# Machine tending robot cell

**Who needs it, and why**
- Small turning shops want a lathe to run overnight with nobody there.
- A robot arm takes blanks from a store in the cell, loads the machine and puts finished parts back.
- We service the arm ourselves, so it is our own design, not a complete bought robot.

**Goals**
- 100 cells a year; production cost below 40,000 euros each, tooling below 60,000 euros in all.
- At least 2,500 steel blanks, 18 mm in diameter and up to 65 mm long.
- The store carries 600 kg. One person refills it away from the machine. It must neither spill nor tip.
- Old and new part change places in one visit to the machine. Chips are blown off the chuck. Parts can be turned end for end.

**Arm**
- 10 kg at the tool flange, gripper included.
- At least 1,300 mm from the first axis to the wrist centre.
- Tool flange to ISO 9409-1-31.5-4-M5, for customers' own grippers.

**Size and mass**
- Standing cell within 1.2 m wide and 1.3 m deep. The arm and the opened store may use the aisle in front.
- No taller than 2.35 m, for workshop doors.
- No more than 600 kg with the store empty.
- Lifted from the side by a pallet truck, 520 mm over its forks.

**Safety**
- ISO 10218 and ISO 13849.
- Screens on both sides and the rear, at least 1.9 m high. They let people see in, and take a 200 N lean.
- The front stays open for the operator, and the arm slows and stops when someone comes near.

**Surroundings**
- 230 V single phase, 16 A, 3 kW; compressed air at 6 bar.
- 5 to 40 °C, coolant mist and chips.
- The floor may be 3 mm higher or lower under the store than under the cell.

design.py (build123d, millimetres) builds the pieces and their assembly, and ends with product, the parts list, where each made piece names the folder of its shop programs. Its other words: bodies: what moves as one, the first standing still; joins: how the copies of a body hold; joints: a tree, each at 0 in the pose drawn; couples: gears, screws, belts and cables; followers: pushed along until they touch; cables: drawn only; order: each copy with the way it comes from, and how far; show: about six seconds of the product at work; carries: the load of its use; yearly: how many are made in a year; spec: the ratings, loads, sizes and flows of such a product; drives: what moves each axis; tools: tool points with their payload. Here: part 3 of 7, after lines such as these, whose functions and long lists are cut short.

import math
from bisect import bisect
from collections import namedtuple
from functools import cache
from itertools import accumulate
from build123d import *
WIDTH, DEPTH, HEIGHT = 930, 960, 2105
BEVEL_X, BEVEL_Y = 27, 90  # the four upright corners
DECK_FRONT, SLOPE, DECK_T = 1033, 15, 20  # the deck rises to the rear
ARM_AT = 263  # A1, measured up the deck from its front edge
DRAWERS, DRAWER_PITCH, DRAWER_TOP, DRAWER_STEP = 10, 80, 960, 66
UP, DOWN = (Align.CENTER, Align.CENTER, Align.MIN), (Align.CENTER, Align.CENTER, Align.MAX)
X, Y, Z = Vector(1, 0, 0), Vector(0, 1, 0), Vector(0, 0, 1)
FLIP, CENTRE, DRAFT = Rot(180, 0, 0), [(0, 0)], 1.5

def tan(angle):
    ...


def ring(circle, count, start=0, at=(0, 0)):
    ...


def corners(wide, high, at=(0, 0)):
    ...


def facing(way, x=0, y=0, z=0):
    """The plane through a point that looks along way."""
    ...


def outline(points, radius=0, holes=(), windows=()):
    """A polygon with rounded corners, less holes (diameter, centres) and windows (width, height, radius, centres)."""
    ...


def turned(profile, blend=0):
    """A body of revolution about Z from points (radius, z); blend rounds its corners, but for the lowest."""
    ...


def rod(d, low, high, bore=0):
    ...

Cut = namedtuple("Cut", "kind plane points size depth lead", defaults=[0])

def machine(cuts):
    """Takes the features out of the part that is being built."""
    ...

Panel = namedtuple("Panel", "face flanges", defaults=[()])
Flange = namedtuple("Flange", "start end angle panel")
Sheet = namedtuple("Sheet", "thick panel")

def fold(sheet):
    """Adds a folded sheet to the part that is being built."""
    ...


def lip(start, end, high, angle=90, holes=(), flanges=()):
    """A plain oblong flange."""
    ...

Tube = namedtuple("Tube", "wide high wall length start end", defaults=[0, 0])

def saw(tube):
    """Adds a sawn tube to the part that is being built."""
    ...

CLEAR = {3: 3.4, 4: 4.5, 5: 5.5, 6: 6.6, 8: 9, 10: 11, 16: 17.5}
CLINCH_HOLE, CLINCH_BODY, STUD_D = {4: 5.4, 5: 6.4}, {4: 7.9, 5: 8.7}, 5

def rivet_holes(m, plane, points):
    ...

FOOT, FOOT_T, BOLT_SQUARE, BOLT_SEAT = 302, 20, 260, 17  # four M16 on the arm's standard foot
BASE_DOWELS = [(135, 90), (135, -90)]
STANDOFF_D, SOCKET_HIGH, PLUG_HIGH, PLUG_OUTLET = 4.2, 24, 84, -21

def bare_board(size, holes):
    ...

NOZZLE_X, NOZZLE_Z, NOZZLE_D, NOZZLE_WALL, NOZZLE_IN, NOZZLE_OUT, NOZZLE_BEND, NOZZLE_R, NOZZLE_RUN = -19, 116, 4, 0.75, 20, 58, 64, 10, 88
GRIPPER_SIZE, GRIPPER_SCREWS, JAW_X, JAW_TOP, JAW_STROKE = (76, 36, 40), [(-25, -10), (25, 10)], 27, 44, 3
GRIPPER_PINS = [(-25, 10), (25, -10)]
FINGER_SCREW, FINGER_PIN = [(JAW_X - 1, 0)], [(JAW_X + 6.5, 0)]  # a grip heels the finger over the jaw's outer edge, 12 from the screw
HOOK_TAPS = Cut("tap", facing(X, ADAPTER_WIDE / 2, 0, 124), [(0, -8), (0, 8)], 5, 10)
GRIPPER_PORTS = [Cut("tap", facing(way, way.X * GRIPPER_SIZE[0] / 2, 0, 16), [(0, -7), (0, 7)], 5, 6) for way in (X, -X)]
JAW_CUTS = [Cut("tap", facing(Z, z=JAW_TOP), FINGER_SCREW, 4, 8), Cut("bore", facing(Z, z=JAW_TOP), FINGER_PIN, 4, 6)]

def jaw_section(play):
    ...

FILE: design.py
@cache
def make_gripper():
    long, wide, high = GRIPPER_SIZE
    with BuildPart() as housing:
        Box(long, wide, high, align=UP)
        chamfer(housing.edges().filter_by(Axis.Z), 3)
        extrude(Plane.YZ * jaw_section(0.05), amount=long, both=True, mode=Mode.SUBTRACT)
        with Locations((0, wide / 2, 14), (0, -wide / 2, 14)):
            Box(long, 4, 4, mode=Mode.SUBTRACT)  # slots for the jaw sensors
        with Locations(*[(x, y, high) for x, y in GRIPPER_SCREWS]):
            CounterBoreHole(CLEAR[4] / 2, 3.8, high - 23)
        machine([*GRIPPER_PORTS, Cut("bore", Plane((0, 0, 0), x_dir=X, z_dir=-Z), [(x, -y) for x, y in GRIPPER_PINS], 4, 7)])
    return housing.part


@cache
def make_jaw():
    with BuildPart() as jaw:
        extrude(Plane.YZ.offset(JAW_X) * jaw_section(0), amount=11, both=True)
        machine(JAW_CUTS)
    return jaw.part


FINGER_WIDE, FINGER_SEAT = 24, 58
FINGER_OUTLINE = [(6, JAW_TOP), (38, JAW_TOP), (38, 70), (22, 90), (21, 126), (17, 128), (17, 145), (9, 145), (9, 130), (6, 128)]  # the tip closes on 18 mm parts
FINGER_HOLLOWS = [FINGER_OUTLINE[k] for k in (3, 5, 8)]
FINGER_STEPS = [(78, 4, 44), (126, 7, 32)]  # from that height on, so much is taken off each side, over that width
FINGER_CUTS = [
    *[Cut("pocket", Plane((wide / 2 - 2, side * FINGER_WIDE / 2, (z + 152) / 2), x_dir=X, z_dir=side * Y), CENTRE, (wide, 152 - z, 6.5), deep) for side in (1, -1) for z, deep, wide in FINGER_STEPS],
    Cut("drill", Plane((0, 0, JAW_TOP), x_dir=X, z_dir=-Z), FINGER_SCREW, CLEAR[4], 16),
    Cut("ream", Plane((0, 0, JAW_TOP), x_dir=X, z_dir=-Z), FINGER_PIN, 4, 7),
    Cut("bore", facing(Z, z=92), FINGER_SCREW, 7.5, 92 - FINGER_SEAT),
]


def finger_face():
    with BuildSketch() as face:
        add(outline(FINGER_OUTLINE))
        fillet([corner for corner in face.vertices() if (round(corner.X), round(corner.Y)) in FINGER_HOLLOWS], 4.2)
    return face.sketch


@cache
def make_finger():
    with BuildPart() as finger:
        extrude(Plane.XZ * finger_face(), amount=FINGER_WIDE / 2, both=True)
        machine(FINGER_CUTS)
    return finger.part


HOOK_T, HOOK_NECK, HOOK_HALF, HOOK_END, HOOK_LIP, HOOK_BEND = 4, 15, 20, 146, 28, 120


def hook_sheet():
    """With the blade 30 degrees below level the lip stands upright, and rises into the slot under a shut drawer's rail."""
    edge = [(HOOK_NECK, -16), (HOOK_NECK, 56), (HOOK_HALF, 64), (HOOK_HALF, HOOK_END)]
    blade = outline(edge + [(-x, y) for x, y in edge[::-1]], holes=[(CLEAR[5], HOOK_TAPS.points)])
    return Sheet(HOOK_T, Panel(blade, [lip((-HOOK_HALF, HOOK_END), (HOOK_HALF, HOOK_END), HOOK_LIP, HOOK_BEND)]))


@cache
def make_hook():
    with BuildPart() as hook:
        fold(hook_sheet())
    return hook.part


@cache
def make_nozzle():
    with BuildPart() as nozzle:
        with BuildLine() as path:
            root = Line((NOZZLE_IN, 0), (NOZZLE_OUT, 0))
            bow = JernArc(root @ 1, (1, 0), NOZZLE_R, NOZZLE_BEND)
            PolarLine(bow @ 1, NOZZLE_RUN, NOZZLE_BEND)
        with BuildSketch(Plane.YZ.offset(NOZZLE_IN)):
            Circle(NOZZLE_D / 2)
            Circle(NOZZLE_D / 2 - NOZZLE_WALL, mode=Mode.SUBTRACT)
        sweep(path=path.line)
    return nozzle.part


# ---------------------------------------------------------------- turning unit on the front right corner
STATION_T, STATION_AT, STATION_SCREWS = 4, (489, 72), [(354, 76), (388, 34)]
STATION_EDGE = (345, 405)  # where the bracket leaves the deck
STATION = Pos(STATION_AT[0], -DEPTH / 2 - STATION_AT[1], DECK_FRONT)
TURNER_TAPS = Cut("tap", facing(Z), ring(40, 3, 90), 4, 8)
POST_TOP, TURNER_END = 38.5, 20  # one screw draws fork and post onto the shaft's end
POST_PROFILE, POST_BORE = [(6, 6), (6, POST_TOP - 0.5), (5.5, POST_TOP)], (4.02, TURNER_END)
TURNER_END_TAP = Cut("tap", facing(Z, z=TURNER_END), CENTRE, 4, 8)


def station_bracket_sheet():
    left, right = STATION_EDGE
    x, y = right - STATION_AT[0], STATION_AT[1]
    table = outline([(0, 0), (right - left, 0), (right - left, 52), (x + 56, 112), (x - 20, 128), (x - 56, 100), (x - 56, 40), (x - 30, 12), (0, 12)],
                    holes=[(14, [(x, y)]), (CLEAR[4], [(x - u, y - v) for u, v in TURNER_TAPS.points])])
    foot = outline([(left, 0), (right, 0), (right, 46), (352, 108), (330, 104)], holes=[(CLEAR[6], STATION_SCREWS)])
    return Sheet(STATION_T, Panel(foot, [Flange((right, 0), (left, 0), SLOPE, Panel(table, [web((x + 56, 112), (right - left, 52), 34)]))]))


def web(start, end, deep):
    """A stiffening flange that hangs down and runs out toward its end."""
    length = math.dist(start, end)
    a, b = [tuple(p + (q - p) * f for p, q in zip(start, end)) for f in (0.12, 0.88)]
    return Flange(a, b, -90, Panel(outline([(0, 0), (0.76 * length, 0), (0.76 * length, 18), (0.26 * length, deep), (0, deep)])))


@cache
def make_station_bracket():
    with BuildPart() as bracket:
        fold(station_bracket_sheet())
    return bracket.part


TURNER_PORTS = Cut("tap", facing(Y, 0, 25, -30), [(-10, 0), (10, 0)], 6, 8)


@cache
def make_turner():
    with BuildPart() as turner:
        extrude(outline(corners(50, 50), 8), amount=-58)
        add(rod(30.2, -45, -10), mode=Mode.SUBTRACT)
        add(rod(8.1, -10, 0), mode=Mode.SUBTRACT)
        machine([TURNER_TAPS, TURNER_PORTS])
    return turner.part

@cache
def make_turner_shaft():
    with BuildPart() as shaft:
        add([rod(30, -44.9, -10.1), rod(8, -11, TURNER_END)])
        chamfer(shaft.edges().sort_by(Axis.Z)[-1], 0.5)
        machine([TURNER_END_TAP])
    return shaft.part


@cache
def make_station_post():
    with BuildPart() as post:
        add(turned([(POST_BORE[0], 6), *POST_PROFILE, (CLEAR[4] / 2, POST_TOP), (CLEAR[4] / 2, POST_BORE[1]), POST_BORE]))
    return post.part


FORK_T, FORK_HALF, FORK_WIDE = 1, 7, 12


def station_fork_sheet():
    def prong(side):
        tip = lip((0, 20), (FORK_WIDE, 20), 17, -35)
        return lip((side * FORK_HALF, side * FORK_WIDE / 2), (side * FORK_HALF, -side * FORK_WIDE / 2), 20, flanges=[tip])
    return Sheet(FORK_T, Panel(outline(corners(2 * FORK_HALF, FORK_WIDE), holes=[(CLEAR[4], CENTRE)]), [prong(1), prong(-1)]))


@cache
def make_station_fork():
    with BuildPart() as fork:
        fold(station_fork_sheet())
    return fork.part


# ---------------------------------------------------------------- cabinet
HALF_W, HALF_D, SKIN_T, SKIRT = WIDTH / 2, DEPTH / 2, 2, 20
SIDE_HALF, WING, WING_ANGLE = HALF_D - BEVEL_Y, math.hypot(BEVEL_X, BEVEL_Y), math.degrees(math.atan2(BEVEL_X, BEVEL_Y))
POST, RAIL_H, POST_X, POST_FOOT, FOOT_PLATE_T = 60, 40, 406, 50, 10
POST_Y, INNER_X = HALF_D - SKIN_T - POST / 2, POST_X - POST / 2
CUTOUT_TOP, CUTOUT_NARROW, CUTOUT_WIDE, CUTOUT_LIP = 142, 268, 318, 70  # for the pallet truck
OPENING_HALF, OPENING_LOW, OPENING_HIGH = 350, 160, 966
FLOAT = 4  # the trolley stands on the floor, and may dock so much higher or lower
CROSS_RAILS, ROW_PITCH, SIDE_ROW = (60, 485, 910), 165, (270, 485, 700)  # measured up the deck
SILL_Z, LOCATOR_X, LOCATOR_Z, LOCK_X, LOCK_Z, SHELF_Z, PANEL_X, PANEL_Z = 130, 250, 148, 390, 600, 985, 391, (1010, 1170)
COS = math.cos(math.radians(SLOPE))


def deck_z(y, under=0):
    """The height of the deck's face at y, or of a plane so far under it."""
    return DECK_FRONT + (y + HALF_D) * tan(SLOPE) - under / COS


FRONT_POST = Tube(POST, POST, 3, deck_z(-POST_Y, DECK_T + RAIL_H) - POST_FOOT, 0, SLOPE)
REAR_POST = FRONT_POST._replace(length=deck_z(POST_Y, DECK_T + RAIL_H) - POST_FOOT)
PANEL_ROOM = 2  # the side rails end so far short of the rear panel, which seats on the posts
SIDE_RAIL = Tube(POST, RAIL_H, 3, (DEPTH - 2 * SKIN_T - PANEL_ROOM) / COS, SLOPE, SLOPE)
CROSS_RAIL = Tube(POST, RAIL_H, 3, 2 * INNER_X)
LOW_RAIL = Tube(POST, RAIL_H, 3, 2 * POST_Y - POST)
SILL = Tube(POST, POST, 3, 2 * INNER_X)
SIDE_RAIL_START = SKIN_T / COS - (DECK_T + RAIL_H / 2) * tan(SLOPE)
GUIDE_SIZE, GUIDE_SCREWS, GUIDE_Z = (600, 20, 28), [(-200, 0), (200, 0)], 156
RELEASE_AT, RELEASE_SCREWS, RELEASE_ROD = (354, -453), [(-15, 0), (15, 0)], 10  # the cylinder under the sill that frees the drawers
HOME_X, HOME_Z, HOME_SWITCH, HOME_GAP, HOME_LEAD = 300, 141, (18, 30), 2, -12  # a switch in the sill sees the trolley's rim in its last 3 mm, where the comb is over the cylinder's rod
LOW_RAIL_Z = CUTOUT_TOP + SKIN_T + RAIL_H / 2
CROSS_ROW, MIDDLE_ROW = [[k * ROW_PITCH for k in range(-n, n + 1)] for n in (2, 1)]
SIDE_RAIL_CUTS = [rivet_holes(8, facing(Y, y=RAIL_H / 2), [(0, SIDE_RAIL_START - s) for s in SIDE_ROW])]
CROSS_RAIL_CUTS, MIDDLE_RAIL_CUTS = [[rivet_holes(8, facing(Y, 0, RAIL_H / 2, INNER_X), [(0, x) for x in row])] for row in (CROSS_ROW, MIDDLE_ROW)]
LOW_RAIL_CUTS = [rivet_holes(6, facing(X, POST / 2, GUIDE_Z - LOW_RAIL_Z, LOW_RAIL.length / 2), [(0, u) for u, _ in GUIDE_SCREWS])]
SILL_CUTS = [Cut("drill", facing(X, POST / 2, LOCATOR_Z - SILL_Z, INNER_X), [(0, -LOCATOR_X), (0, LOCATOR_X)], 10.2, 5),
             Cut("drill", facing(-Y, RELEASE_AT[1] + POST_Y, -POST / 2, INNER_X + RELEASE_AT[0]), CENTRE, RELEASE_ROD + 1, POST + 1),
             Cut("tap", facing(X, POST / 2, HOME_Z - SILL_Z, INNER_X + HOME_X), CENTRE, HOME_SWITCH[0], 6),
             Cut("drill", facing(-Y, HOME_LEAD, -POST / 2, INNER_X + HOME_X), CENTRE, 12, 4),
             rivet_holes(5, facing(-Y, RELEASE_AT[1] + POST_Y, -POST / 2, INNER_X + RELEASE_AT[0]), [(0, u) for u, _ in RELEASE_SCREWS])]
REAR_POST_CUTS = [rivet_holes(m, facing(Y, 0, POST / 2, -POST_FOOT), [(side * (POST_X - x), -z) for side in (1, -1) for z in heights])
                  for x, heights, m in ((LOCK_X, [LOCK_Z], 6), (PANEL_X, PANEL_Z, 5))]


def sawn(tube, cuts=()):
    with BuildPart() as piece:
        saw(tube)
        machine(cuts)
    return piece.part


@cache
def make_front_post():
    return sawn(FRONT_POST)


@cache
def make_rear_post():
    return sawn(REAR_POST, REAR_POST_CUTS)


@cache
def make_side_rail():
    return sawn(SIDE_RAIL, SIDE_RAIL_CUTS)


@cache
def make_cross_rail():
    return sawn(CROSS_RAIL, CROSS_RAIL_CUTS)


@cache
def make_middle_rail():
    return sawn(CROSS_RAIL, MIDDLE_RAIL_CUTS)


@cache
def make_low_rail():
    return sawn(LOW_RAIL, LOW_RAIL_CUTS)


@cache
def make_sill():
    return sawn(SILL, SILL_CUTS)


def folded(sheet, cuts=()):
    with BuildPart() as piece:
        fold(sheet)
        machine(cuts)
    return piece.part


def mirrored(part):
    with BuildPart() as piece:
        mirror(part, Plane.YZ)
    return piece.part


FOOT_PLATE_TAP = Cut("tap", facing(Z, z=FOOT_PLATE_T), CENTRE, 16, FOOT_PLATE_T + 4)


def foot_plate_sheet():
    return Sheet(FOOT_PLATE_T, Panel(outline(corners(POST - 2, POST - 2), 6)))


@cache
def make_foot_plate():
    return folded(foot_plate_sheet(), [FOOT_PLATE_TAP])


ANCHOR_AT, FOOT_COLLAR = 80, (9, 10)  # the collar's radius and top: it hands the cell's pull to the anchored base


@cache
def make_levelling_foot():
    """The spindle turns in its base, which stays where it is anchored."""
    r, top = FOOT_COLLAR
    with BuildPart() as spindle:
        add(turned([(0, 6), (r, 6), (r, top), (7, top), (7, 16), (8, 16), (8, 90), (0, 90)]))
        with BuildSketch(Plane.XY.offset(16)):
            RegularPolygon(8.5, 6, major_radius=False)
        extrude(amount=7)
    return spindle.part


@cache
def make_foot_base():
    """The lug takes an M12 floor anchor, set on site: braking at full reach asks as much moment as the cell's weight gives."""
    r, top = [size + 0.05 for size in FOOT_COLLAR]
    with BuildPart() as base:
        add(turned([(0, 0), (30, 0), (30, 10), (14, 15.5), (7.05, 15.5), (7.05, top), (r, top), (r, 6), (0, 6)]))
        extrude(outline([(-18, 10), (18, 10), (18, ANCHOR_AT + 18), (-18, ANCHOR_AT + 18)], 17, [(14, [(0, ANCHOR_AT)])]), amount=8)
    return base.part


def wings(top, bottom, front_lip, rear_lip, rear_depth=BEVEL_Y):
    """The two bevels of a side wall; top and bottom give its height at y. The lips turn in across the front and the rear."""
    flanges = []
    for side, deep, high in ((-1, BEVEL_Y, front_lip), (1, rear_depth, rear_lip)):
        near, far, long = side * SIDE_HALF, side * (SIDE_HALF + deep), WING * deep / BEVEL_Y
        first, last = (top, bottom) if side > 0 else (bottom, top)
        u = lambda z: side * (first(near) - z)
        edge = (u(first(far)), long), (u(last(far)), long)
        turn_in = [lip(*edge, high, 90 - WING_ANGLE)] if high else []
        flanges.append(Flange((near, first(near)), (near, last(near)), WING_ANGLE, Panel(outline([(0, 0), (u(last(near)), 0), edge[1], edge[0]]), turn_in)))
    return flanges


def side_skin_sheet():
    foot, knee = (CUTOUT_WIDE, SKIRT), (CUTOUT_NARROW, CUTOUT_TOP)
    low, high, back = (foot[0] - 2, SKIRT + 4.88), (knee[0] + 4, CUTOUT_TOP - 9.76), lambda p: (-p[0], p[1])
    wall = outline([(-SIDE_HALF, SKIRT), back(foot), back(knee), knee, foot, (SIDE_HALF, SKIRT), (SIDE_HALF, deck_z(SIDE_HALF)), (-SIDE_HALF, deck_z(-SIDE_HALF))])
    long = math.dist(low, high)
    lips = [lip(low, high, CUTOUT_LIP, holes=[(7, [(14, 16)])]), lip(back(high), back(low), CUTOUT_LIP, holes=[(7, [(long - 14, 16)])]), lip((180, CUTOUT_TOP), (-180, CUTOUT_TOP), CUTOUT_LIP)]
    return Sheet(SKIN_T, Panel(wall, [*lips, *wings(deck_z, lambda y: SKIRT, 0, 34)]))


@cache
def make_left_skin():
    return folded(side_skin_sheet())


@cache
def make_right_skin():
    return mirrored(make_left_skin())


FRONT_HALF = HALF_W - BEVEL_X - SKIN_T
GUARD_Z, GUARD_T, GUARD_HOLES = 172, 4, [(-16, 0), (16, 0)]
GUARD_SCREW_Z, SCANNER_CABLE_Z = 110, (72, 900)  # the scanner's cable climbs in the post
FRONT_POST_CUTS = [rivet_holes(6, facing(-Y, 0, -POST / 2, GUARD_SCREW_Z - POST_FOOT), GUARD_HOLES),
                   *[Cut("drill", facing(way, 0, way.Y * POST / 2, z - POST_FOOT), CENTRE, 12, 4) for way, z in zip((-Y, Y), SCANNER_CABLE_Z)]]


@cache
def make_scanner_post():
    return sawn(FRONT_POST, FRONT_POST_CUTS)


def surround_sheet():
    opening = (2 * OPENING_HALF, OPENING_HIGH - OPENING_LOW, 2, [(0, (OPENING_HIGH + OPENING_LOW) / 2)])
    return Sheet(SKIN_T, Panel(outline([(-FRONT_HALF, SKIRT), (FRONT_HALF, SKIRT), (FRONT_HALF, DECK_FRONT), (-FRONT_HALF, DECK_FRONT)],
                                       holes=[(13, [(u - POST_X, GUARD_SCREW_Z) for u, _ in GUARD_HOLES]), (12, [(-POST_X, SCANNER_CABLE_Z[0])])], windows=[opening])))


@cache
def make_surround():
    return folded(surround_sheet())


SCREEN_T, PANE_T, WINDOW_TOP, WINDOW_HALF = 2, 5, 1955, 350
SCREEN_X, SCREEN_TOP, SCREEN_GAP = HALF_W - PANE_T, HEIGHT - SCREEN_T, 1.5
STILE_Y, STILE_X, SCREEN_FOOT_T = WINDOW_HALF + 19, SCREEN_X - SCREEN_T - 12.5, 10
STILE_FEET = [(side * STILE_X, (end * STILE_Y + HALF_D) / COS + SCREEN_FOOT_T * tan(SLOPE)) for side in (-1, 1) for end in (-1, 1)]
DECK_OUTLINE = [(side * x, s) for side in (1, -1) for x, s in [(434.5, 2.5), (462, 96), (462, 893), (434.5, 986)][::side]]
DECK_SCREWS = [(x, s) for s in CROSS_RAILS[::2] for x in CROSS_ROW] + [(side * POST_X, s) for side in (-1, 1) for s in SIDE_ROW] + [(x, CROSS_RAILS[1]) for x in MIDDLE_ROW]
DECK_GLAND, DECK_HOLE, DECK_AIR = (-90, 740), (-446, 835), [(323, 176), (340, 154)]
ENTRY_D, ENTRY_CABLES = 60, (22, 6, 5, 12, 4)  # motors, data, jaw sensors, air, earth
ENTRY_HOLES = [(-11, 0), (5, 17), (15, 8), (13, -9), (-1, -20)]
STATION_TAPS = Cut("tap", facing(Z), STATION_SCREWS, 6, 11)
DECK_AIR_TAPS = Cut("tap", facing(Z), DECK_AIR, 6, DECK_T + 2)
DECK_EARTH_TAP = Cut("tap", facing(-Z, 300, 790, -DECK_T), CENTRE, 5, 11)
DECK_CUTS = [
    Cut("bore", facing(Z), DECK_SCREWS, 15, 9),
    Cut("drill", facing(Z, z=-9), DECK_SCREWS, CLEAR[8], DECK_T - 8),
    Cut("drill", facing(Z), corners(BOLT_SQUARE, BOLT_SQUARE, (0, ARM_AT)), CLEAR[16], DECK_T + 1),
    Cut("drill", facing(Z), [DECK_HOLE], 14, DECK_T + 1),  # for the cables of the left screen
    Cut("ream", facing(Z), [(y, ARM_AT - x) for x, y in BASE_DOWELS], 10, 12),  # the pins are pressed down to the floor
    STATION_TAPS,
    Cut("drill", facing(Z), STILE_FEET, CLEAR[10], DECK_T + 1),  # the stiles are screwed on from below
    DECK_AIR_TAPS,
    DECK_EARTH_TAP,
]


def deck_sheet():
    return Sheet(DECK_T, Panel(outline(DECK_OUTLINE, holes=[(ENTRY_D, [DECK_GLAND])])))


@cache
def make_deck():
    with BuildPart() as deck:
        extrude(deck_sheet().panel.face, amount=-DECK_T)
        machine(DECK_CUTS)
    return deck.part


@cache
def make_grommet(hole, length, cables=()):
    """With cables it is a split bush that grips each in a hole of its own."""
    r = hole / 2
    with BuildPart() as grommet:
        add(turned([(0, -length), (r, -length), (r + 0.3, 1 - length), (r + 0.3, 0), (r + 5, 0), (r + 4, 2), (0, 2)]))
        for d, at in zip(cables, ENTRY_HOLES) if cables else [(0.8 * hole, (0, 0))]:
            with Locations(at):
                Hole(d / 2)
    return grommet.part


LOCATOR_PROFILE = [(4.5, -6), (5, -5.5), (5, 0), (6, 0), (6, 14), (3, 22)]


@cache
def make_locator():
    with BuildPart() as pin:
        add(turned([(0, -6), *LOCATOR_PROFILE, (0, 22)]))
    return pin.part


GUIDE_OUTLINE = [(-300, 0), (300, 0), (300, GUIDE_SIZE[2] - 12), (250, GUIDE_SIZE[2]), (-250, GUIDE_SIZE[2]), (-300, GUIDE_SIZE[2] - 12)]
GUIDE_SLEEVE = (9, 14, 6.4)  # steel, so that the screws do not clamp through acetal
GUIDE_CUTS = [Cut("bore", facing(Y, y=GUIDE_SIZE[2]), GUIDE_SCREWS, 13, GUIDE_SIZE[2] - GUIDE_SLEEVE[1]), Cut("drill", facing(Y, y=GUIDE_SLEEVE[1]), GUIDE_SCREWS, GUIDE_SLEEVE[0] + 0.5, GUIDE_SLEEVE[1] + 1)]


@cache
def make_guide():  # leads the trolley in
    with BuildPart() as guide:
        extrude(outline(GUIDE_OUTLINE), amount=GUIDE_SIZE[1] / 2, both=True)
        machine(GUIDE_CUTS)
    return guide.part


# ---------------------------------------------------------------- electrics and air, in a closed bay under the deck and on its rear panel
Unit = namedtuple("Unit", "wide deep high at")
CONTROLLER, VALVES, REGULATOR = Unit(392, 300, 134, (-140, 290)), Unit(150, 70, 55, (240, 190)), Unit(60, 130, 70, (80, 1205))
PENDANT, MOTOR_PLUG = Unit(230, 140, 50, (-170, 1212)), Unit(44, 80, 34, (DECK_GLAND[0] + ENTRY_HOLES[0][0], 350))
RAIL_AT, RAIL_LENGTH = (220, 360), 280
RAIL_UNITS = {"Power supply": Unit(40, 124, 110, (-85, 0)), "Safety controller": Unit(90, 110, 100, (-15, 0)), "Network switch": Unit(30, 100, 80, (50, 0)), "Breaker": Unit(36, 85, 72, (88, 0)),
              "Earth terminals": Unit(18, 70, 45, (116, 0))}
RAIL_SCREWS, EARTH_AT = [(-133, 0), (133, 0)], (345, 445)
DOCK_AT, DOCK_SWITCH, DOCK_TAG = (120, 228), (18, 50), (30, 3)  # a coded switch reads the docked trolley's tag, which is passive and has no lead


def unit_screws(unit):
    return [(side * (unit.wide / 2 + 9), v) for side in (-1, 1) for v in ((-70, 70) if unit.deep > 200 else (0,))]


SHELF_NUTS = [(unit.at[0] + u, unit.at[1] + v) for unit in (CONTROLLER, VALVES) for u, v in unit_screws(unit)] + [(RAIL_AT[0] + u, RAIL_AT[1]) for u, _ in RAIL_SCREWS]
SHELF_FRONT, SHELF_REAR, SHELF_LIP = 90, 470, 20
BAY_BUSH, BULKHEAD_BUSH, CHEEK_BUSH = 24, (250, 1030), (385, 1150)  # for the tubes at the front, and the screen's and scanner's cables on the left


def shelf_sheet():
    long, half = SHELF_REAR - SHELF_FRONT - 10, INNER_X - 5
    sides = [lip((half, SHELF_FRONT), (-half, SHELF_FRONT), SHELF_LIP), lip((-half, SHELF_REAR), (half, SHELF_REAR), SHELF_LIP)]
    rise = lambda y: deck_z(y, DECK_T + 12) - SHELF_Z
    rear = rise(SHELF_REAR - 100) - RAIL_H + 8  # under the rear cross rail
    cheek = [(0, 0), (long, 0), (long, rear + 14), (long - 105, rear), (long - 105, rise(SHELF_REAR - 110)), (0, rise(SHELF_FRONT + 5))]
    bush = [(BAY_BUSH, [(CHEEK_BUSH[0] - SHELF_FRONT - 5, CHEEK_BUSH[1] - SHELF_Z)])]
    sides.append(Flange((-INNER_X, SHELF_FRONT + 5), (-INNER_X, SHELF_REAR - 5), 90, Panel(outline(cheek, holes=bush))))
    sides.append(Flange((INNER_X, SHELF_REAR - 5), (INNER_X, SHELF_FRONT + 5), 90, Panel(outline([(long - u, v) for u, v in cheek]))))
    holes = [(CLINCH_HOLE[5], SHELF_NUTS), (STUD_D, [EARTH_AT]), (DOCK_SWITCH[0] + 0.5, [DOCK_AT])]
    return Sheet(SKIN_T, Panel(outline([(-INNER_X, SHELF_FRONT), (INNER_X, SHELF_FRONT), (INNER_X, SHELF_REAR), (-INNER_X, SHELF_REAR)], holes=holes), sides))


@cache
def make_shelf():
    return folded(shelf_sheet())


def bulkhead_sheet():
    """It shuts the bay against the trolley's side of the cabinet."""
    top = deck_z(SHELF_FRONT, DECK_T + 2)
    return Sheet(1.5, Panel(outline([(-INNER_X, SHELF_Z), (INNER_X, SHELF_Z), (INNER_X, top), (-INNER_X, top)], holes=[(BAY_BUSH, [BULKHEAD_BUSH])])))


@cache
def make_bulkhead():
    return folded(bulkhead_sheet())


@cache
def make_unit(unit):
    with BuildPart() as case:
        extrude(outline(corners(unit.wide + 34, unit.deep), 4, [(CLEAR[5], unit_screws(unit))]), amount=3)
        extrude(outline(corners(unit.wide, unit.deep), 4), amount=unit.high)
        with Locations((0, 0, unit.high)), GridLocations(unit.wide / 7, 0, 6, 1):
            Box(unit.wide / 20, 0.7 * unit.deep, 4, mode=Mode.SUBTRACT)
    return case.part


@cache
def make_motor_plug():
    """The angled plug of the motor cable, on the controller's lid."""
    with BuildPart() as plug:
        extrude(outline(corners(MOTOR_PLUG.wide, MOTOR_PLUG.deep), 5), amount=MOTOR_PLUG.high)
    return plug.part


PENDANT_CRADLE, PENDANT_STOP = 12, (-80, -40)


@cache
def make_pendant_holder():
    with BuildPart() as cradle:
        extrude(outline(corners(PENDANT.wide + 34, 60), 4, [(CLEAR[5], unit_screws(PENDANT))]), amount=3)
        extrude(outline(corners(PENDANT.wide - 10, 50), 4), amount=PENDANT_CRADLE)
        with Locations((0, 0, PENDANT_CRADLE)), GridLocations(PENDANT.wide - 60, 0, 2, 1):
            add(turned([(0, 0), (5, 0), (5, 4), (9, 4), (9, 8), (0, 8)]))
    return cradle.part


@cache
def make_pendant():
    """It hangs on the two pegs of its holder."""
    with BuildPart() as pendant:
        extrude(Pos(0, 0, PENDANT_CRADLE) * outline(corners(PENDANT.wide, PENDANT.deep), 20), amount=PENDANT.high)
        with Locations((20, 0, PENDANT_CRADLE + PENDANT.high)):
            Box(150, 110, 2, mode=Mode.SUBTRACT)
        for wide, low in ((10.2, 0), (18.4, 3.9)):
            slots = [(side * (PENDANT.wide / 2 - 30), PENDANT.deep / 2 - wide / 2) for side in (-1, 1)]
            with BuildSketch(Plane.XY.offset(PENDANT_CRADLE + low)), Locations(*slots):
                SlotOverall(PENDANT.deep, wide, rotation=90)
            extrude(amount=4.5, mode=Mode.SUBTRACT)
    return pendant.part


@cache
def make_pendant_stop():
    with BuildPart() as button:
        add(turned([(0, 0), (10, 0), (10, 8), (16, 10), (16, 15), (11, 19), (0, 20)]))
    return button.part


def hat_section(play=0):
    return outline([(u * y, z) for u in (1, -1) for y, z in [(13.5 + play, 0), (13.5 + play, 6.5 - play), (17.5 + play, 6.5 - play), (17.5 + play, 7.5), (12.5, 7.5), (12.5, 1)][::u]])


@cache
def make_din_rail():
    """Top-hat rail TH 35-7.5 to EN 60715."""
    with BuildPart() as rail:
        extrude(Plane.YZ * hat_section(), amount=RAIL_LENGTH / 2, both=True)
        with Locations(*RAIL_SCREWS):
            Hole(CLEAR[5] / 2)
    return rail.part


@cache
def make_rail_unit(unit):
    with BuildPart() as case:
        with Locations((0, 0, 5)):
            Box(unit.wide, unit.deep, 0.7 * unit.high, align=UP)
            Box(unit.wide, 0.55 * unit.deep, unit.high, align=UP)
        with Locations((0, 0, 7.5)):
            Box(unit.wide, 35, 1, align=DOWN, mode=Mode.SUBTRACT)
            Box(unit.wide, 33.4, 3, align=DOWN, mode=Mode.SUBTRACT)
    return case.part


PANEL_HALF, PANEL_TOP, PANEL_EARTH = 402, 1288, (352, 1085)
PANEL_SCREWS = [(side * PANEL_X, z) for side in (-1, 1) for z in PANEL_Z]
PANEL_PARTS = {"Emergency stop": (22, (-340, 1165)), "Main switch": (22, (200, 1160)), "Mains gland": (20, (300, 1040)), "Machine socket": (20, (220, 1040)), "Air inlet": (12, (140, 1040)),
               "Signal gland": (20, (90, 1040)), "Pendant socket": (20, (-10, 1165))}  # the stop is at the touch panel's corner; the pendant's stop goes where its user goes
PANEL_NUTS = [(unit.at[0] + u, unit.at[1] + v) for unit in (REGULATOR, PENDANT) for u, v in unit_screws(unit)]
VENTS, FAN_SCREWS = [(-230, 1062), (305, 1198)], corners(105, 105)
VENT_NUTS = [(x + u, z + v) for x, z in VENTS for u, v in FAN_SCREWS]
FAN_SIZE, FAN_DEEP, FAN_BORE, FAN_HUB, FAN_STRUT, FAN_BLADES = 120, 38, 116, 54, 4.5, 5
FILTER_DEEP, FILTER_WALL, FILTER_SLOT, FILTER_PITCH = 10, 2, 8, 10


def rear_panel_sheet():
    holes = [(CLEAR[5], PANEL_SCREWS), (CLINCH_HOLE[5], PANEL_NUTS), (STUD_D, [PANEL_EARTH]), *[(m + 0.4, [at]) for m, at in PANEL_PARTS.values()], (FAN_BORE, VENTS), (CLINCH_HOLE[4], VENT_NUTS)]
    return Sheet(SKIN_T, Panel(outline([(-PANEL_HALF, SHELF_Z), (PANEL_HALF, SHELF_Z), (PANEL_HALF, PANEL_TOP), (-PANEL_HALF, PANEL_TOP)], 3, holes)))


@cache
def make_rear_panel():
    return folded(rear_panel_sheet())


@cache
def make_fan_frame():
    """It blows toward -Z. Its corners are solid, so long screws may clamp it."""
    with BuildPart() as frame:
        extrude(outline(corners(FAN_SIZE, FAN_SIZE), 6, [(FAN_BORE, CENTRE), (CLEAR[4], FAN_SCREWS)]), amount=FAN_DEEP)
        Cylinder(FAN_HUB / 2, FAN_STRUT, align=UP)
        with PolarLocations(0, 2, 45, 180):
            Box(FAN_SIZE, FAN_STRUT, FAN_STRUT, align=UP)
    return frame.part


@cache
def make_fan_rotor():
    low, high = FAN_STRUT + 0.4, FAN_DEEP - 1
    with BuildPart() as rotor:
        with Locations((0, 0, (low + high) / 2)), PolarLocations(FAN_BORE / 3, FAN_BLADES):
            Box(FAN_BORE / 3, 38, 1.5, rotation=(45, 0, 0))
        add(rod(FAN_HUB, low, high))
        add(rod(FAN_BORE - 3, 0, FAN_DEEP), mode=Mode.INTERSECT)
    return rotor.part


@cache
def make_filter_guard():
    """Two grilles that snap together over the mat; they are drawn as one"""
    with BuildPart() as guard:
        extrude(outline(corners(FAN_SIZE + 4, FAN_SIZE + 4), 8, [(CLEAR[4], FAN_SCREWS)]), amount=FILTER_DEEP)
        add(rod(FAN_BORE, FILTER_WALL, FILTER_DEEP - FILTER_WALL), mode=Mode.SUBTRACT)
        with BuildSketch():
            with GridLocations(0, FILTER_PITCH, 1, FAN_BORE // FILTER_PITCH):
                Rectangle(FAN_BORE, FILTER_SLOT)
            Circle(FAN_BORE / 2 - 1, mode=Mode.INTERSECT)
        extrude(amount=FILTER_DEEP, mode=Mode.SUBTRACT)
    return guard.part


@cache
def make_emergency_stop():
    with BuildPart() as button:
        add(turned([(0, -42), (9, -42), (9, -14), (11, -14), (11, 0), (15, 0), (15, 8), (10, 9), (10, 16), (20, 18), (20, 24), (14, 29), (0, 30)]))
    return button.part


@cache
def make_main_switch():
    with BuildPart() as switch:
        add(turned([(0, -42), (9, -42), (9, -14), (11, -14), (11, 0), (30, 0), (30, 6), (20, 8), (20, 14), (0, 14)]))
        with Locations((0, 0, 14)):
            Box(10, 46, 14, align=UP)
    return switch.part


# ---------------------------------------------------------------- screens
REAR_SCREEN_Y, REAR_HALF, REAR_WINDOW = HALF_D - PANE_T, 433, 380
REAR_BOTTOM = round(deck_z(HALF_D)) + 1
CORNER_SCREWS, BAND_SCREWS = (1440, 1875, 2037), [(-153, 2037), (153, 2037)]
CORNER_X, WASHER_T = 403, 1.6
REAR_SCREWS = [(side * CORNER_X, z) for side in (-1, 1) for z in CORNER_SCREWS] + BAND_SCREWS
LIGHT_Y, LIGHT_Z, LIGHT_H, LIGHT_BOARD, LIGHT_LIFT = 249, 2078, 20, (100, 22), 8
LIGHT_HOLES, LIGHT_AT, LIGHT_PLUG = ((-45, 0), (45, 0)), (294, LIGHT_Z), 28
SCREEN_AT, SCREEN_BOX, SCREEN_SCREWS = (140, 1573), (310, 218, 24), corners(220, 150)  # the touch panel
# The hatch is a blank, taken out where a conveyor is fitted. A push from outside presses it on two lugs of the frame and two tabs on the pane; it is screwed to all four.
HATCH_AT, HATCH, HATCH_GAP, HATCH_EDGE = (195, 1508), 300, 3, 12  # from a hole to the edge of its pane
HATCH_TAB, HATCH_TAB_T, HATCH_WASHER = (48, 30), 3, (12, 1, 4.3)
HATCH_ROWS = [HATCH_AT[1] + v for v in (-116, 116)]
TAB_SCREWS, LUG_SCREWS = [[(HATCH_AT[0] + side * (HATCH / 2 - HATCH_EDGE), z) for z in HATCH_ROWS] for side in (-1, 1)]
TAB_HOLES = [(0, 0), (-2 * HATCH_EDGE - HATCH_GAP, 0)]  # behind the hatch and behind the pane
PANE_SCREWS = [(y + TAB_HOLES[1][0], z) for y, z in TAB_SCREWS]
HATCH_SCREWS = LUG_SCREWS + [point for pair in zip(TAB_SCREWS, PANE_SCREWS) for point in pair]
FRONT_LIP, SEAM = 18, (2, 12)


def screen_low(y):
    return deck_z(y) + SCREEN_GAP


def screen_frame_sheet(light):
    """The left frame has the light, the right one the hatch."""
    lugs = [(y, z + v * HATCH_TAB[1] / 2) for tip, z in LUG_SCREWS[::-1] for y, v in ((WINDOW_HALF, 1), (tip - 10, 1), (tip - 10, -1), (WINDOW_HALF, -1)) if not light]
    portal = [(-SIDE_HALF, screen_low(-SIDE_HALF)), (-WINDOW_HALF, screen_low(-WINDOW_HALF)), (-WINDOW_HALF, WINDOW_TOP), (WINDOW_HALF, WINDOW_TOP), *lugs,
              (WINDOW_HALF, screen_low(WINDOW_HALF)), (SIDE_HALF, screen_low(SIDE_HALF)), (SIDE_HALF, SCREEN_TOP), (-SIDE_HALF, SCREEN_TOP)]
    deep = REAR_SCREEN_Y - SCREEN_T - SIDE_HALF
    front, rear = wings(lambda y: SCREEN_TOP, screen_low, FRONT_LIP, 44, deep)
    edge = front.panel.flanges[0]
    long, (wide, cut) = math.dist(edge.start, edge.end), SEAM
    seamed = outline(corners(long, FRONT_LIP, (long / 2, FRONT_LIP / 2)), windows=[(wide, 2 * cut, 0.5, [(long - SCREEN_TOP + WINDOW_TOP, FRONT_LIP)])])
    front = front._replace(panel=front.panel._replace(flanges=[edge._replace(panel=Panel(seamed))]))
    edge = rear.panel.flanges[0]
    holes = [(SCREEN_TOP - z, SCREEN_X - BEVEL_X * deep / BEVEL_Y - CORNER_X) for z in CORNER_SCREWS]
    rear = rear._replace(panel=rear.panel._replace(flanges=[lip(edge.start, edge.end, 44, edge.angle, [(CLEAR[6], holes)])]))
    openings = ([(STANDOFF_D, [(LIGHT_AT[0] + u, LIGHT_Z) for u, _ in LIGHT_HOLES])], [(76, 12, 3, [LIGHT_AT])]) if light else ([(CLINCH_HOLE[4], LUG_SCREWS)], [])
    return Sheet(SCREEN_T, Panel(outline(portal, 0, *openings), [front, rear]))


@cache
def make_left_frame():
    return folded(screen_frame_sheet(True))


@cache
def make_right_frame():
    return mirrored(folded(screen_frame_sheet(False)))


FRONT_STILE, REAR_STILE = [Tube(25, 40, 2, SCREEN_TOP - deck_z(y, -SCREEN_FOOT_T), SLOPE) for y in (-STILE_Y, STILE_Y)]


@cache
def make_front_stile():
    return sawn(FRONT_STILE)


@cache
def make_rear_stile():
    return sawn(REAR_STILE)


STILE_FOOT_TAP = Cut("tap", facing(Z, z=SCREEN_FOOT_T), CENTRE, 10, SCREEN_FOOT_T + 3)


def stile_foot_sheet():
    return Sheet(SCREEN_FOOT_T, Panel(outline(corners(FRONT_STILE.wide - 0.5, FRONT_STILE.high + 1), 4)))


@cache
def make_stile_foot():
    return folded(stile_foot_sheet(), [STILE_FOOT_TAP])


def screen_cap_sheet():
    rear = REAR_SCREEN_Y - SCREEN_T
    return Sheet(SCREEN_T, Panel(outline([(HALF_W, -SIDE_HALF), (HALF_W, SIDE_HALF), (437, rear), (405, rear), (405, rear - 23), (432, SIDE_HALF + 30), (432, -SIDE_HALF), (415, -HALF_D), (435, -HALF_D)])))


@cache
def make_screen_cap():
    return folded(screen_cap_sheet())


def rear_frame_sheet():
    portal = [(side * x, z) for side in (1, -1) for x, z in [(REAR_WINDOW, WINDOW_TOP), (REAR_WINDOW, REAR_BOTTOM), (REAR_HALF, REAR_BOTTOM), (REAR_HALF, HEIGHT)][::side]]
    return Sheet(SCREEN_T, Panel(outline(portal, holes=[(CLEAR[6], REAR_SCREWS)]), [lip((-388, HEIGHT), (388, HEIGHT), 25)]))


@cache
def make_rear_frame():
    return folded(rear_frame_sheet())


def side_pane_outline():
    half = SIDE_HALF - 1.5
    return [(-half, deck_z(-half) + 1), (half, deck_z(half) + 1), (half, SCREEN_TOP), (-half, SCREEN_TOP)]


def left_pane_face():
    *low, top_rear, top_front = side_pane_outline()
    notch = [(top_rear[0], LIGHT_Z - LIGHT_H / 2 - 0.5), (LIGHT_Y - 3, LIGHT_Z - LIGHT_H / 2 - 0.5), (LIGHT_Y - 3, LIGHT_Z + LIGHT_H / 2 + 0.5), (top_rear[0], LIGHT_Z + LIGHT_H / 2 + 0.5)]
    return outline([*low, *notch, top_rear, top_front], 2.5)


LEFT_PANE_CUTS = [Cut("drill", facing(Z, *SCREEN_AT, PANE_T), SCREEN_SCREWS, CLEAR[5], PANE_T + 0.2), Cut("bore", facing(Z, *SCREEN_AT, PANE_T), [(80, -40)], 24, PANE_T + 0.3)]
REAR_PANE_CUTS = [Cut("drill", facing(Z, z=PANE_T), REAR_SCREWS, 7.5, PANE_T + 0.2)]
RIGHT_PANE_CUTS = [Cut("drill", facing(Z, z=PANE_T), PANE_SCREWS, CLEAR[5], PANE_T + 0.2)]  # wide, so that the panes can grow with heat
HATCH_CUTS = [Cut("drill", facing(Z, -HATCH_AT[0], -HATCH_AT[1], PANE_T), TAB_SCREWS + LUG_SCREWS, CLEAR[5], PANE_T + 0.2)]


def right_pane_face():
    return outline(side_pane_outline(), 2.5, windows=[(HATCH + 2 * HATCH_GAP, HATCH + 2 * HATCH_GAP, 8, [HATCH_AT])])


def rear_pane_face():
    return outline([(-REAR_HALF, REAR_BOTTOM), (REAR_HALF, REAR_BOTTOM), (REAR_HALF, HEIGHT), (-REAR_HALF, HEIGHT)], 2.5)


def hatch_face():
    return outline(corners(HATCH, HATCH), 5)


def pane(face, cuts=()):
    with BuildPart() as sheet:
        extrude(face, amount=PANE_T)
        machine(cuts)
    return sheet.part


@cache
def make_left_pane():
    return pane(left_pane_face(), LEFT_PANE_CUTS)


@cache
def make_right_pane():
    return pane(right_pane_face(), RIGHT_PANE_CUTS)


@cache
def make_rear_pane():
    return pane(rear_pane_face(), REAR_PANE_CUTS)


@cache
def make_hatch():
    return pane(hatch_face(), HATCH_CUTS)


def hatch_tab_sheet():
    return Sheet(HATCH_TAB_T, Panel(outline(corners(*HATCH_TAB, (TAB_HOLES[1][0] / 2, 0)), 3, [(CLINCH_HOLE[4], TAB_HOLES)])))


@cache
def make_hatch_tab():
    return folded(hatch_tab_sheet())


def diffuser_sheet():
    """Its plan: along the frame's outside and round the rear bevel."""
    run = BEVEL_Y - 8
    inside = [(0, LIGHT_Y), (0, SIDE_HALF), (run * BEVEL_X / BEVEL_Y, SIDE_HALF + run)]
    outside = [(inside[2][0] - 5.2, SIDE_HALF + run), (-PANE_T, SIDE_HALF + 0.7), (-PANE_T, LIGHT_Y)]
    return Sheet(LIGHT_H, Panel(outline(inside + outside)))


@cache
def make_diffuser():
    return folded(diffuser_sheet())


@cache
def make_light_board():
    return bare_board(LIGHT_BOARD, LIGHT_HOLES)


def panel_box_sheet():
    wide, high, deep = SCREEN_BOX
    w, h, gap = wide / 2, high / 2, 3.5
    walls = [lip(a, b, deep) for a, b in (((w - gap, -h), (gap - w, -h)), ((gap - w, h), (w - gap, h)), ((-w, gap - h), (-w, h - gap)), ((w, h - gap), (w, gap - h)))]
    return Sheet(1.5, Panel(outline(corners(wide, high), holes=[(CLEAR[5], SCREEN_SCREWS), (24, [(-80, -40)])]), walls))


@cache
def make_panel_box():
    return folded(panel_box_sheet())


TOUCH_TAPS = Cut("tap", facing(-Z, z=1.5), SCREEN_SCREWS, 5, 8)
TOUCH_FRONT, TOUCH_GLASS = SCREEN_BOX[2] + 6.2, (268, 170)


@cache
def make_touch_panel():
    with BuildPart() as panel:
        extrude(Pos(0, 0, 1.5) * outline(corners(296, 204), 4), amount=SCREEN_BOX[2])
        extrude(Pos(0, 0, TOUCH_FRONT) * outline(corners(326, 234), 4), amount=-6)
        with Locations((0, 0, TOUCH_FRONT)):
            Box(*[side + 2.4 for side in TOUCH_GLASS], 1.5, align=DOWN, mode=Mode.SUBTRACT)
        machine([TOUCH_TAPS])
    return panel.part


@cache
def make_touch_glass():
    with BuildPart() as glass:
        with Locations((0, 0, TOUCH_FRONT)):
            Box(*TOUCH_GLASS, 1.5, align=DOWN)
    return glass.part


SCANNER_AT, SCANNER_TURN, SCANNER_H = (-446, -548), -25, 146
SCANNER_TAPS = Cut("tap", facing(Z), [(-25, 20), (25, 20)], 5, 10)
SCANNER = Pos(*SCANNER_AT, GUARD_Z - GUARD_T) * Rot(0, 0, SCANNER_TURN)

def scanner_guard_sheet():
    """Seen from below, with the origin over the scanner."""
    wall, x = -HALF_D - SCANNER_AT[1], -POST_X - SCANNER_AT[0]
    holes = [(Rot(0, 0, SCANNER_TURN) * Pos(u, v)).position for u, v in SCANNER_TAPS.points]
    with BuildSketch() as roof:
        Circle(66)
        add(outline([(x - 34, -wall), (x + 34, -wall), (x + 34, 0), (x - 34, 0)]))
        with Locations(*[(p.X, -p.Y) for p in holes]):
            Circle(CLEAR[5] / 2, mode=Mode.SUBTRACT)
    leg = lip((x + 34, -wall), (x - 34, -wall), GUARD_Z - GUARD_SCREW_Z + 14, holes=[(CLEAR[6], [(34 + u, GUARD_Z - GUARD_SCREW_Z) for u, _ in GUARD_HOLES])])
    return Sheet(GUARD_T, Panel(roof.sketch, [leg]))


@cache
def make_scanner_guard():
    return folded(scanner_guard_sheet())


@cache
def make_scanner():
    with BuildPart() as scanner:
        add(turned([(0, 0), (55, 0), (55, -40), (50, -56), (0, -56)]))
        add(turned([(0, -130), (53, -130), (53, -SCANNER_H + 3), (50, -SCANNER_H), (0, -SCANNER_H)]))
        with Locations((0, 39, -50)):
            Box(70, 14, 90, align=DOWN)
        extrude(scanner_display_face(), amount=-14, mode=Mode.SUBTRACT)
        machine([SCANNER_TAPS])
    return scanner.part


def scanner_display_face():
    with BuildSketch(Plane.XZ.offset(58)) as face:
        with Locations((0, -6)):
            Circle(36)
            Rectangle(80, 40, align=(Align.CENTER, Align.MIN), mode=Mode.SUBTRACT)
    return face.sketch


@cache
def make_scanner_display():
    with BuildPart() as display:
        extrude(scanner_display_face(), amount=-14)
        add(rod(109, -50, 0), mode=Mode.INTERSECT)
    return display.part


@cache
def make_scanner_window():
    with BuildPart() as window:
        add(turned([(0, -56), (50, -56), (35, -120), (52, -122), (52, -130), (0, -130)]))
        with Locations((0, 32, -50)):
            Box(120, 40, 90, align=(Align.CENTER, Align.MIN, Align.MAX), mode=Mode.SUBTRACT)
    return window.part


# ---------------------------------------------------------------- trolley and drawers
BAY_HALF, TROLLEY_T, TROLLEY_FLOOR, TROLLEY_TOP, HOOD_T, FLOOR_T = 345, 2, 128, 970, 1, 2  # inside the walls
FLOOR_FRONT, FLOOR_REAR, FLOOR_RIM = -412, 400, 34
SILL_FACE = POST / 2 - POST_Y  # the walls' noses stop against it
OVER_SILL, UNDER_SILL = [SILL_Z + side * (POST / 2 + FLOAT + 1) for side in (1, -1)]
SLIDE_H, SLIDE_LENGTH, SLIDE_DEEP, SLIDE_T, SLIDE_MIDDLE, SLIDE_INNER, SLIDE_BALL = 51, 700, 19, 1.8, 40, 29, 5
SLIDE_FRONT, SLIDE_DROP, SLIDE_HOLES = -476, 22, (37, 650)
SLIDE_CLEAR = 5.8  # ISO 273 coarse for M5, as a slide's two screws stand far apart
TRAY_T, TRAY_LONG, TRAY_HIGH, TRAY_HALF, TRAY_SHUT = 1.5, 720, 72, BAY_HALF - SLIDE_DEEP, -479
PULL, PULL_PLUG = Tube(20, 35, 1.5, 693), 1.5
HOOK_SLOT = Cut("pocket", facing(-Y, 0, -PULL.high / 2, PULL.length / 2), CENTRE, (13, 120, 5.2), PULL.wall + 1)
GRID_T, GRID_HIGH, GRID_HALF, GRID_HOLE, GRID_PITCH, GRID_COUNT = 2, 25, (TRAY_HALF - 10, TRAY_LONG / 2 - 10), 19.5, (43, 28), (14, 20)
GRID_FIRST, GRID_TAB = 32, 20  # the first row, from the drawer's front; drawn out, the last leaves both grippers and the wrist room before the rails above
RIB_HIGH, RIB_END = 22, 8  # three ribs across each tray, between the rows of blanks, hold its floor to 1 mm of sag under 600 N
RIB_AT = [GRID_FIRST + (row - 0.5) * GRID_PITCH[1] for row in (5, 10, 15)]
CASTOR_X, CASTOR_Y, CASTOR_HOLES, CASTOR_WHEEL, CASTOR_TRAIL = 280, (-355, 335), corners(60, 80), 100, 36
FIXED_TREAD, SWIVEL_TREAD = 50, 32  # the fixed castors, in front, carry most, and more with a drawer out
HANDLE_D, HANDLE_AT = 30, (430, 900)
BOLSTER = Tube(40, 30, 2, 2 * BAY_HALF - 4 * FLOOR_T)  # carries the walls' load to the castors
RUNNER_X, RUNNER_T, RUNNER_TOE, RUNNER_GAP = 160, 4, (6 - HALF_D, 40 - HALF_D), 4  # two toes reach under the sill, just off the floor, and catch the trolley if it is pulled over a drawer
MAGNET_D, MAGNET_H, MAGNET_PULL = 25, 8, 110  # one holds each drawer shut, with so many newtons
TROLLEY_BACK = TRAY_SHUT + TRAY_LONG + MAGNET_H + HOOD_T


def drawer_z(n):
    return DRAWER_TOP - (n - 1) * DRAWER_PITCH


WALL_SCREWS = [(SLIDE_FRONT + y, drawer_z(n) - SLIDE_DROP) for n in range(1, DRAWERS + 1) for y in SLIDE_HOLES]
MAGNET_Z = [drawer_z(n) - TRAY_HIGH / 2 for n in range(1, DRAWERS + 1)]

# The drawer lock. A comb outside the right wall lies by its weight with a tooth in front of each drawer's catch: none can roll out.
# Lifted by a finger until it meets the gas spring, it frees one drawer, whose rail at once pushes it down again: the others stay locked, and the trolley stands.
# Only the docked cell's cylinder lifts it against the gas spring, over catches and rails, and frees them all.
# So lifted, its foot stands in front of a keeper on the cabinet's post. An open drawer holds it up, with or without air: the trolley cannot leave until all are shut and the comb has fallen.
WALL_OUT, HAND_LIFT, FULL_LIFT = BAY_HALF + TROLLEY_T, 7, 15
WALL_POST, WALL_POST_Z = Tube(20, 20, 2, 719), 199  # stiffens the wall's front edge, and passes over the keeper
LOCK_T, COMB_Y, COMB_EDGES, TOOTH_DROP, TOOTH_H = 5, SLIDE_FRONT + WALL_POST.high + 0.5, (WALL_OUT + 0.5, WALL_OUT + 19.5), 69, 6
TOOTH_Z = [drawer_z(n) - TOOTH_DROP for n in range(1, DRAWERS + 1)]  # their undersides, locked
COMB_X, COMB_SCREW_Z, COMB_SLEEVE, FINGER_Z = WALL_OUT + WALL_POST.wide / 2, (250, 490, 870), (8, LOCK_T + 1, 5.3), 790
CATCH_AT, LOCK_RAMP = COMB_Y + LOCK_T + 1 - TRAY_SHUT, 30
WALL_POST_CUTS = [rivet_holes(5, facing(Y, 0, WALL_POST.high / 2, -WALL_POST_Z), [(0, -z) for z in COMB_SCREW_Z])]
CAP_T, PLUNGER_AT, PLUNGER_BODY, PLUNGER_PIN = 10, (WALL_OUT + 12, COMB_Y + LOCK_T / 2), 50, 6
POST_CAP_TAP = Cut("tap", facing(Z, z=CAP_T), CENTRE, 16, CAP_T + 4)
RELEASE_BODY, RELEASE_STROKE = (42, 36, 62), 30
KEEPER_T, KEEPER_X, KEEPER_Y, KEEPER_LONG, COMB_FOOT_X = 10, 361, COMB_Y + LOCK_T + 4.5, 22, 370
KEEPER_Z = TOOTH_Z[-1] + TOOTH_H + FLOAT + 2  # the fallen comb's foot passes under it


@cache
def make_wall_post():
    return sawn(WALL_POST, WALL_POST_CUTS)


def post_cap_sheet():
    front = SLIDE_FRONT - PLUNGER_AT[1]
    return Sheet(CAP_T, Panel(outline([(-12, front), (12, front), (12, 14), (-12, 14)], 2)))


@cache
def make_post_cap():
    return folded(post_cap_sheet(), [POST_CAP_TAP])


def comb_sheet():
    """Drawn locked, where it hangs on the sleeves in its slots."""
    (inner, outer), tip = COMB_EDGES, TRAY_HALF + 1
    teeth = [point for z in TOOTH_Z for point in ((inner, z + TOOTH_H), (tip, z + TOOTH_H), (tip, z), (tip + LOCK_T, z), (BAY_HALF, z - 3), (inner, z - 3))]
    notch = [(outer, FINGER_Z - 20), (outer - 9, FINGER_Z - 10), (outer - 9, FINGER_Z + 15), (outer, FINGER_Z + 15)]
    sole, neck = TOOTH_Z[-1], KEEPER_X - 2
    foot = [(COMB_FOOT_X, sole), (COMB_FOOT_X, sole + TOOTH_H), (neck, sole + TOOTH_H), (neck, WALL_POST_Z), (outer, WALL_POST_Z + outer - neck)]
    edge = [*teeth[1:-1], (inner - 1, sole - 3), (inner + 1, sole), *foot, *notch, (outer, TOOTH_Z[0] + TOOTH_H)]
    wide = COMB_SLEEVE[0] + 0.4
    return Sheet(LOCK_T, Panel(outline(edge, windows=[(wide, COMB_SLEEVE[0] + FULL_LIFT, COMB_SLEEVE[0] / 2, [(COMB_X, z - FULL_LIFT / 2) for z in COMB_SCREW_Z])])))


@cache
def make_comb():
    return folded(comb_sheet())


def keeper_sheet():
    """Its plan, from its tip."""
    reach = INNER_X - KEEPER_X
    return Sheet(KEEPER_T, Panel(outline([(0, 0), (reach, 0), (reach, KEEPER_LONG), (reach / 2, KEEPER_LONG), (0, KEEPER_LONG - reach / 2)])))


@cache
def make_keeper():
    return folded(keeper_sheet())


def catch_sheet():
    """From the tray's front and the locked tooth's underside. Its ramp lifts the comb as the drawer shuts."""
    high = TOOTH_H - 1
    return Sheet(LOCK_T, Panel(outline([(CATCH_AT, -1), (CATCH_AT + 3 + (high + 1) / tan(LOCK_RAMP), -1), (CATCH_AT + 3, high), (CATCH_AT, high)])))


@cache
def make_catch():
    return folded(catch_sheet())


def lock_rail_sheet():
    """It runs over the tooth to the end of the drawer's travel."""
    low, high, nose, end = TOOTH_H + 1, TOOTH_H + HAND_LIFT + 1, CATCH_AT + 7, TRAY_LONG + MAGNET_H - 1
    return Sheet(LOCK_T, Panel(outline([(nose, high), (nose + HAND_LIFT / tan(LOCK_RAMP), low), (end, low), (end, high)])))


@cache
def make_lock_rail():
    return folded(lock_rail_sheet())


@cache
def make_gas_spring():
    with BuildPart() as case:
        add(rod(16, 0, PLUNGER_BODY))
        add(turned([(0, 0), (PLUNGER_PIN / 2 + 0.05, 0), (PLUNGER_PIN / 2 + 0.05, 6), (5.05, 6), (5.05, 21), (0, 21)]), mode=Mode.SUBTRACT)
        with BuildSketch(Plane.XY.offset(PLUNGER_BODY)):
            RegularPolygon(4, 6, major_radius=False)
        extrude(amount=-6, mode=Mode.SUBTRACT)
    return case.part


@cache
def make_gas_spring_pin():
    pressed, tip = FULL_LIFT - HAND_LIFT, TOOTH_Z[0] + TOOTH_H + FULL_LIFT - WALL_POST_Z - WALL_POST.length
    with BuildPart() as pin:
        add([rod(PLUNGER_PIN, tip, 6 + pressed), rod(10, 6 + pressed, 11 + pressed)])
    return pin.part


RELEASE_PORT = Cut("tap", facing(Y, 0, RELEASE_BODY[1] / 2, 8 - RELEASE_BODY[2]), CENTRE, 6, 7)
RELEASE_OUT = RELEASE_STROKE - FLOAT  # with the comb at the end of its slots


@cache
def make_release_cylinder():
    wide, deep, long = RELEASE_BODY
    with BuildPart() as case:
        extrude(outline(corners(wide, deep), 4, [(CLEAR[5], RELEASE_SCREWS), (RELEASE_ROD + 0.1, CENTRE)]), amount=-long)
        add(rod(RELEASE_ROD + 1, -long, -long + 14))
        add(rod(20.1, -18 - RELEASE_STROKE, -10), mode=Mode.SUBTRACT)
        machine([RELEASE_PORT])
    return case.part


@cache
def make_release_rod():
    piston = RELEASE_OUT - RELEASE_STROKE - 10
    with BuildPart() as plunger:
        add([rod(20, piston - 8, piston), rod(RELEASE_ROD, piston, TOOTH_Z[-1] + FULL_LIFT - SILL_Z + POST / 2)])
    return plunger.part


def trolley_wall_sheet(lock):
    rear = HALF_D - SKIN_T
    slots = [(LOCK_T + 2, TOOTH_H + FULL_LIFT + 4, 0.5, [(COMB_Y + LOCK_T / 2, z + (TOOTH_H + FULL_LIFT - 3) / 2) for z in TOOTH_Z])]
    wall = outline([(SILL_FACE, TROLLEY_FLOOR), (FLOOR_REAR, TROLLEY_FLOOR), (rear, 300), (rear, TROLLEY_TOP), (SLIDE_FRONT, TROLLEY_TOP), (SLIDE_FRONT, OVER_SILL), (SILL_FACE, OVER_SILL)],
                   holes=[(SLIDE_CLEAR, WALL_SCREWS)], windows=slots if lock else [])
    reach = LOCK_X - WALL_OUT
    ear = outline(corners(100, reach + 12, (50, reach / 2 + 6)), windows=[(7 + 2 * FLOAT, 8, 3.9, [(50, reach)])])
    return Sheet(TROLLEY_T, Panel(wall, [Flange((rear, LOCK_Z + 50), (rear, LOCK_Z - 50), -90, Panel(ear))]))


@cache
def make_left_wall():
    return folded(trolley_wall_sheet(False))


@cache
def make_right_wall():
    return mirrored(folded(trolley_wall_sheet(True)))


CASTORS = [(side * CASTOR_X, y) for y in CASTOR_Y for side in (-1, 1)]
CASTOR_BOLTS = [(x + u, y + v) for x, y in CASTORS for u, v in CASTOR_HOLES]
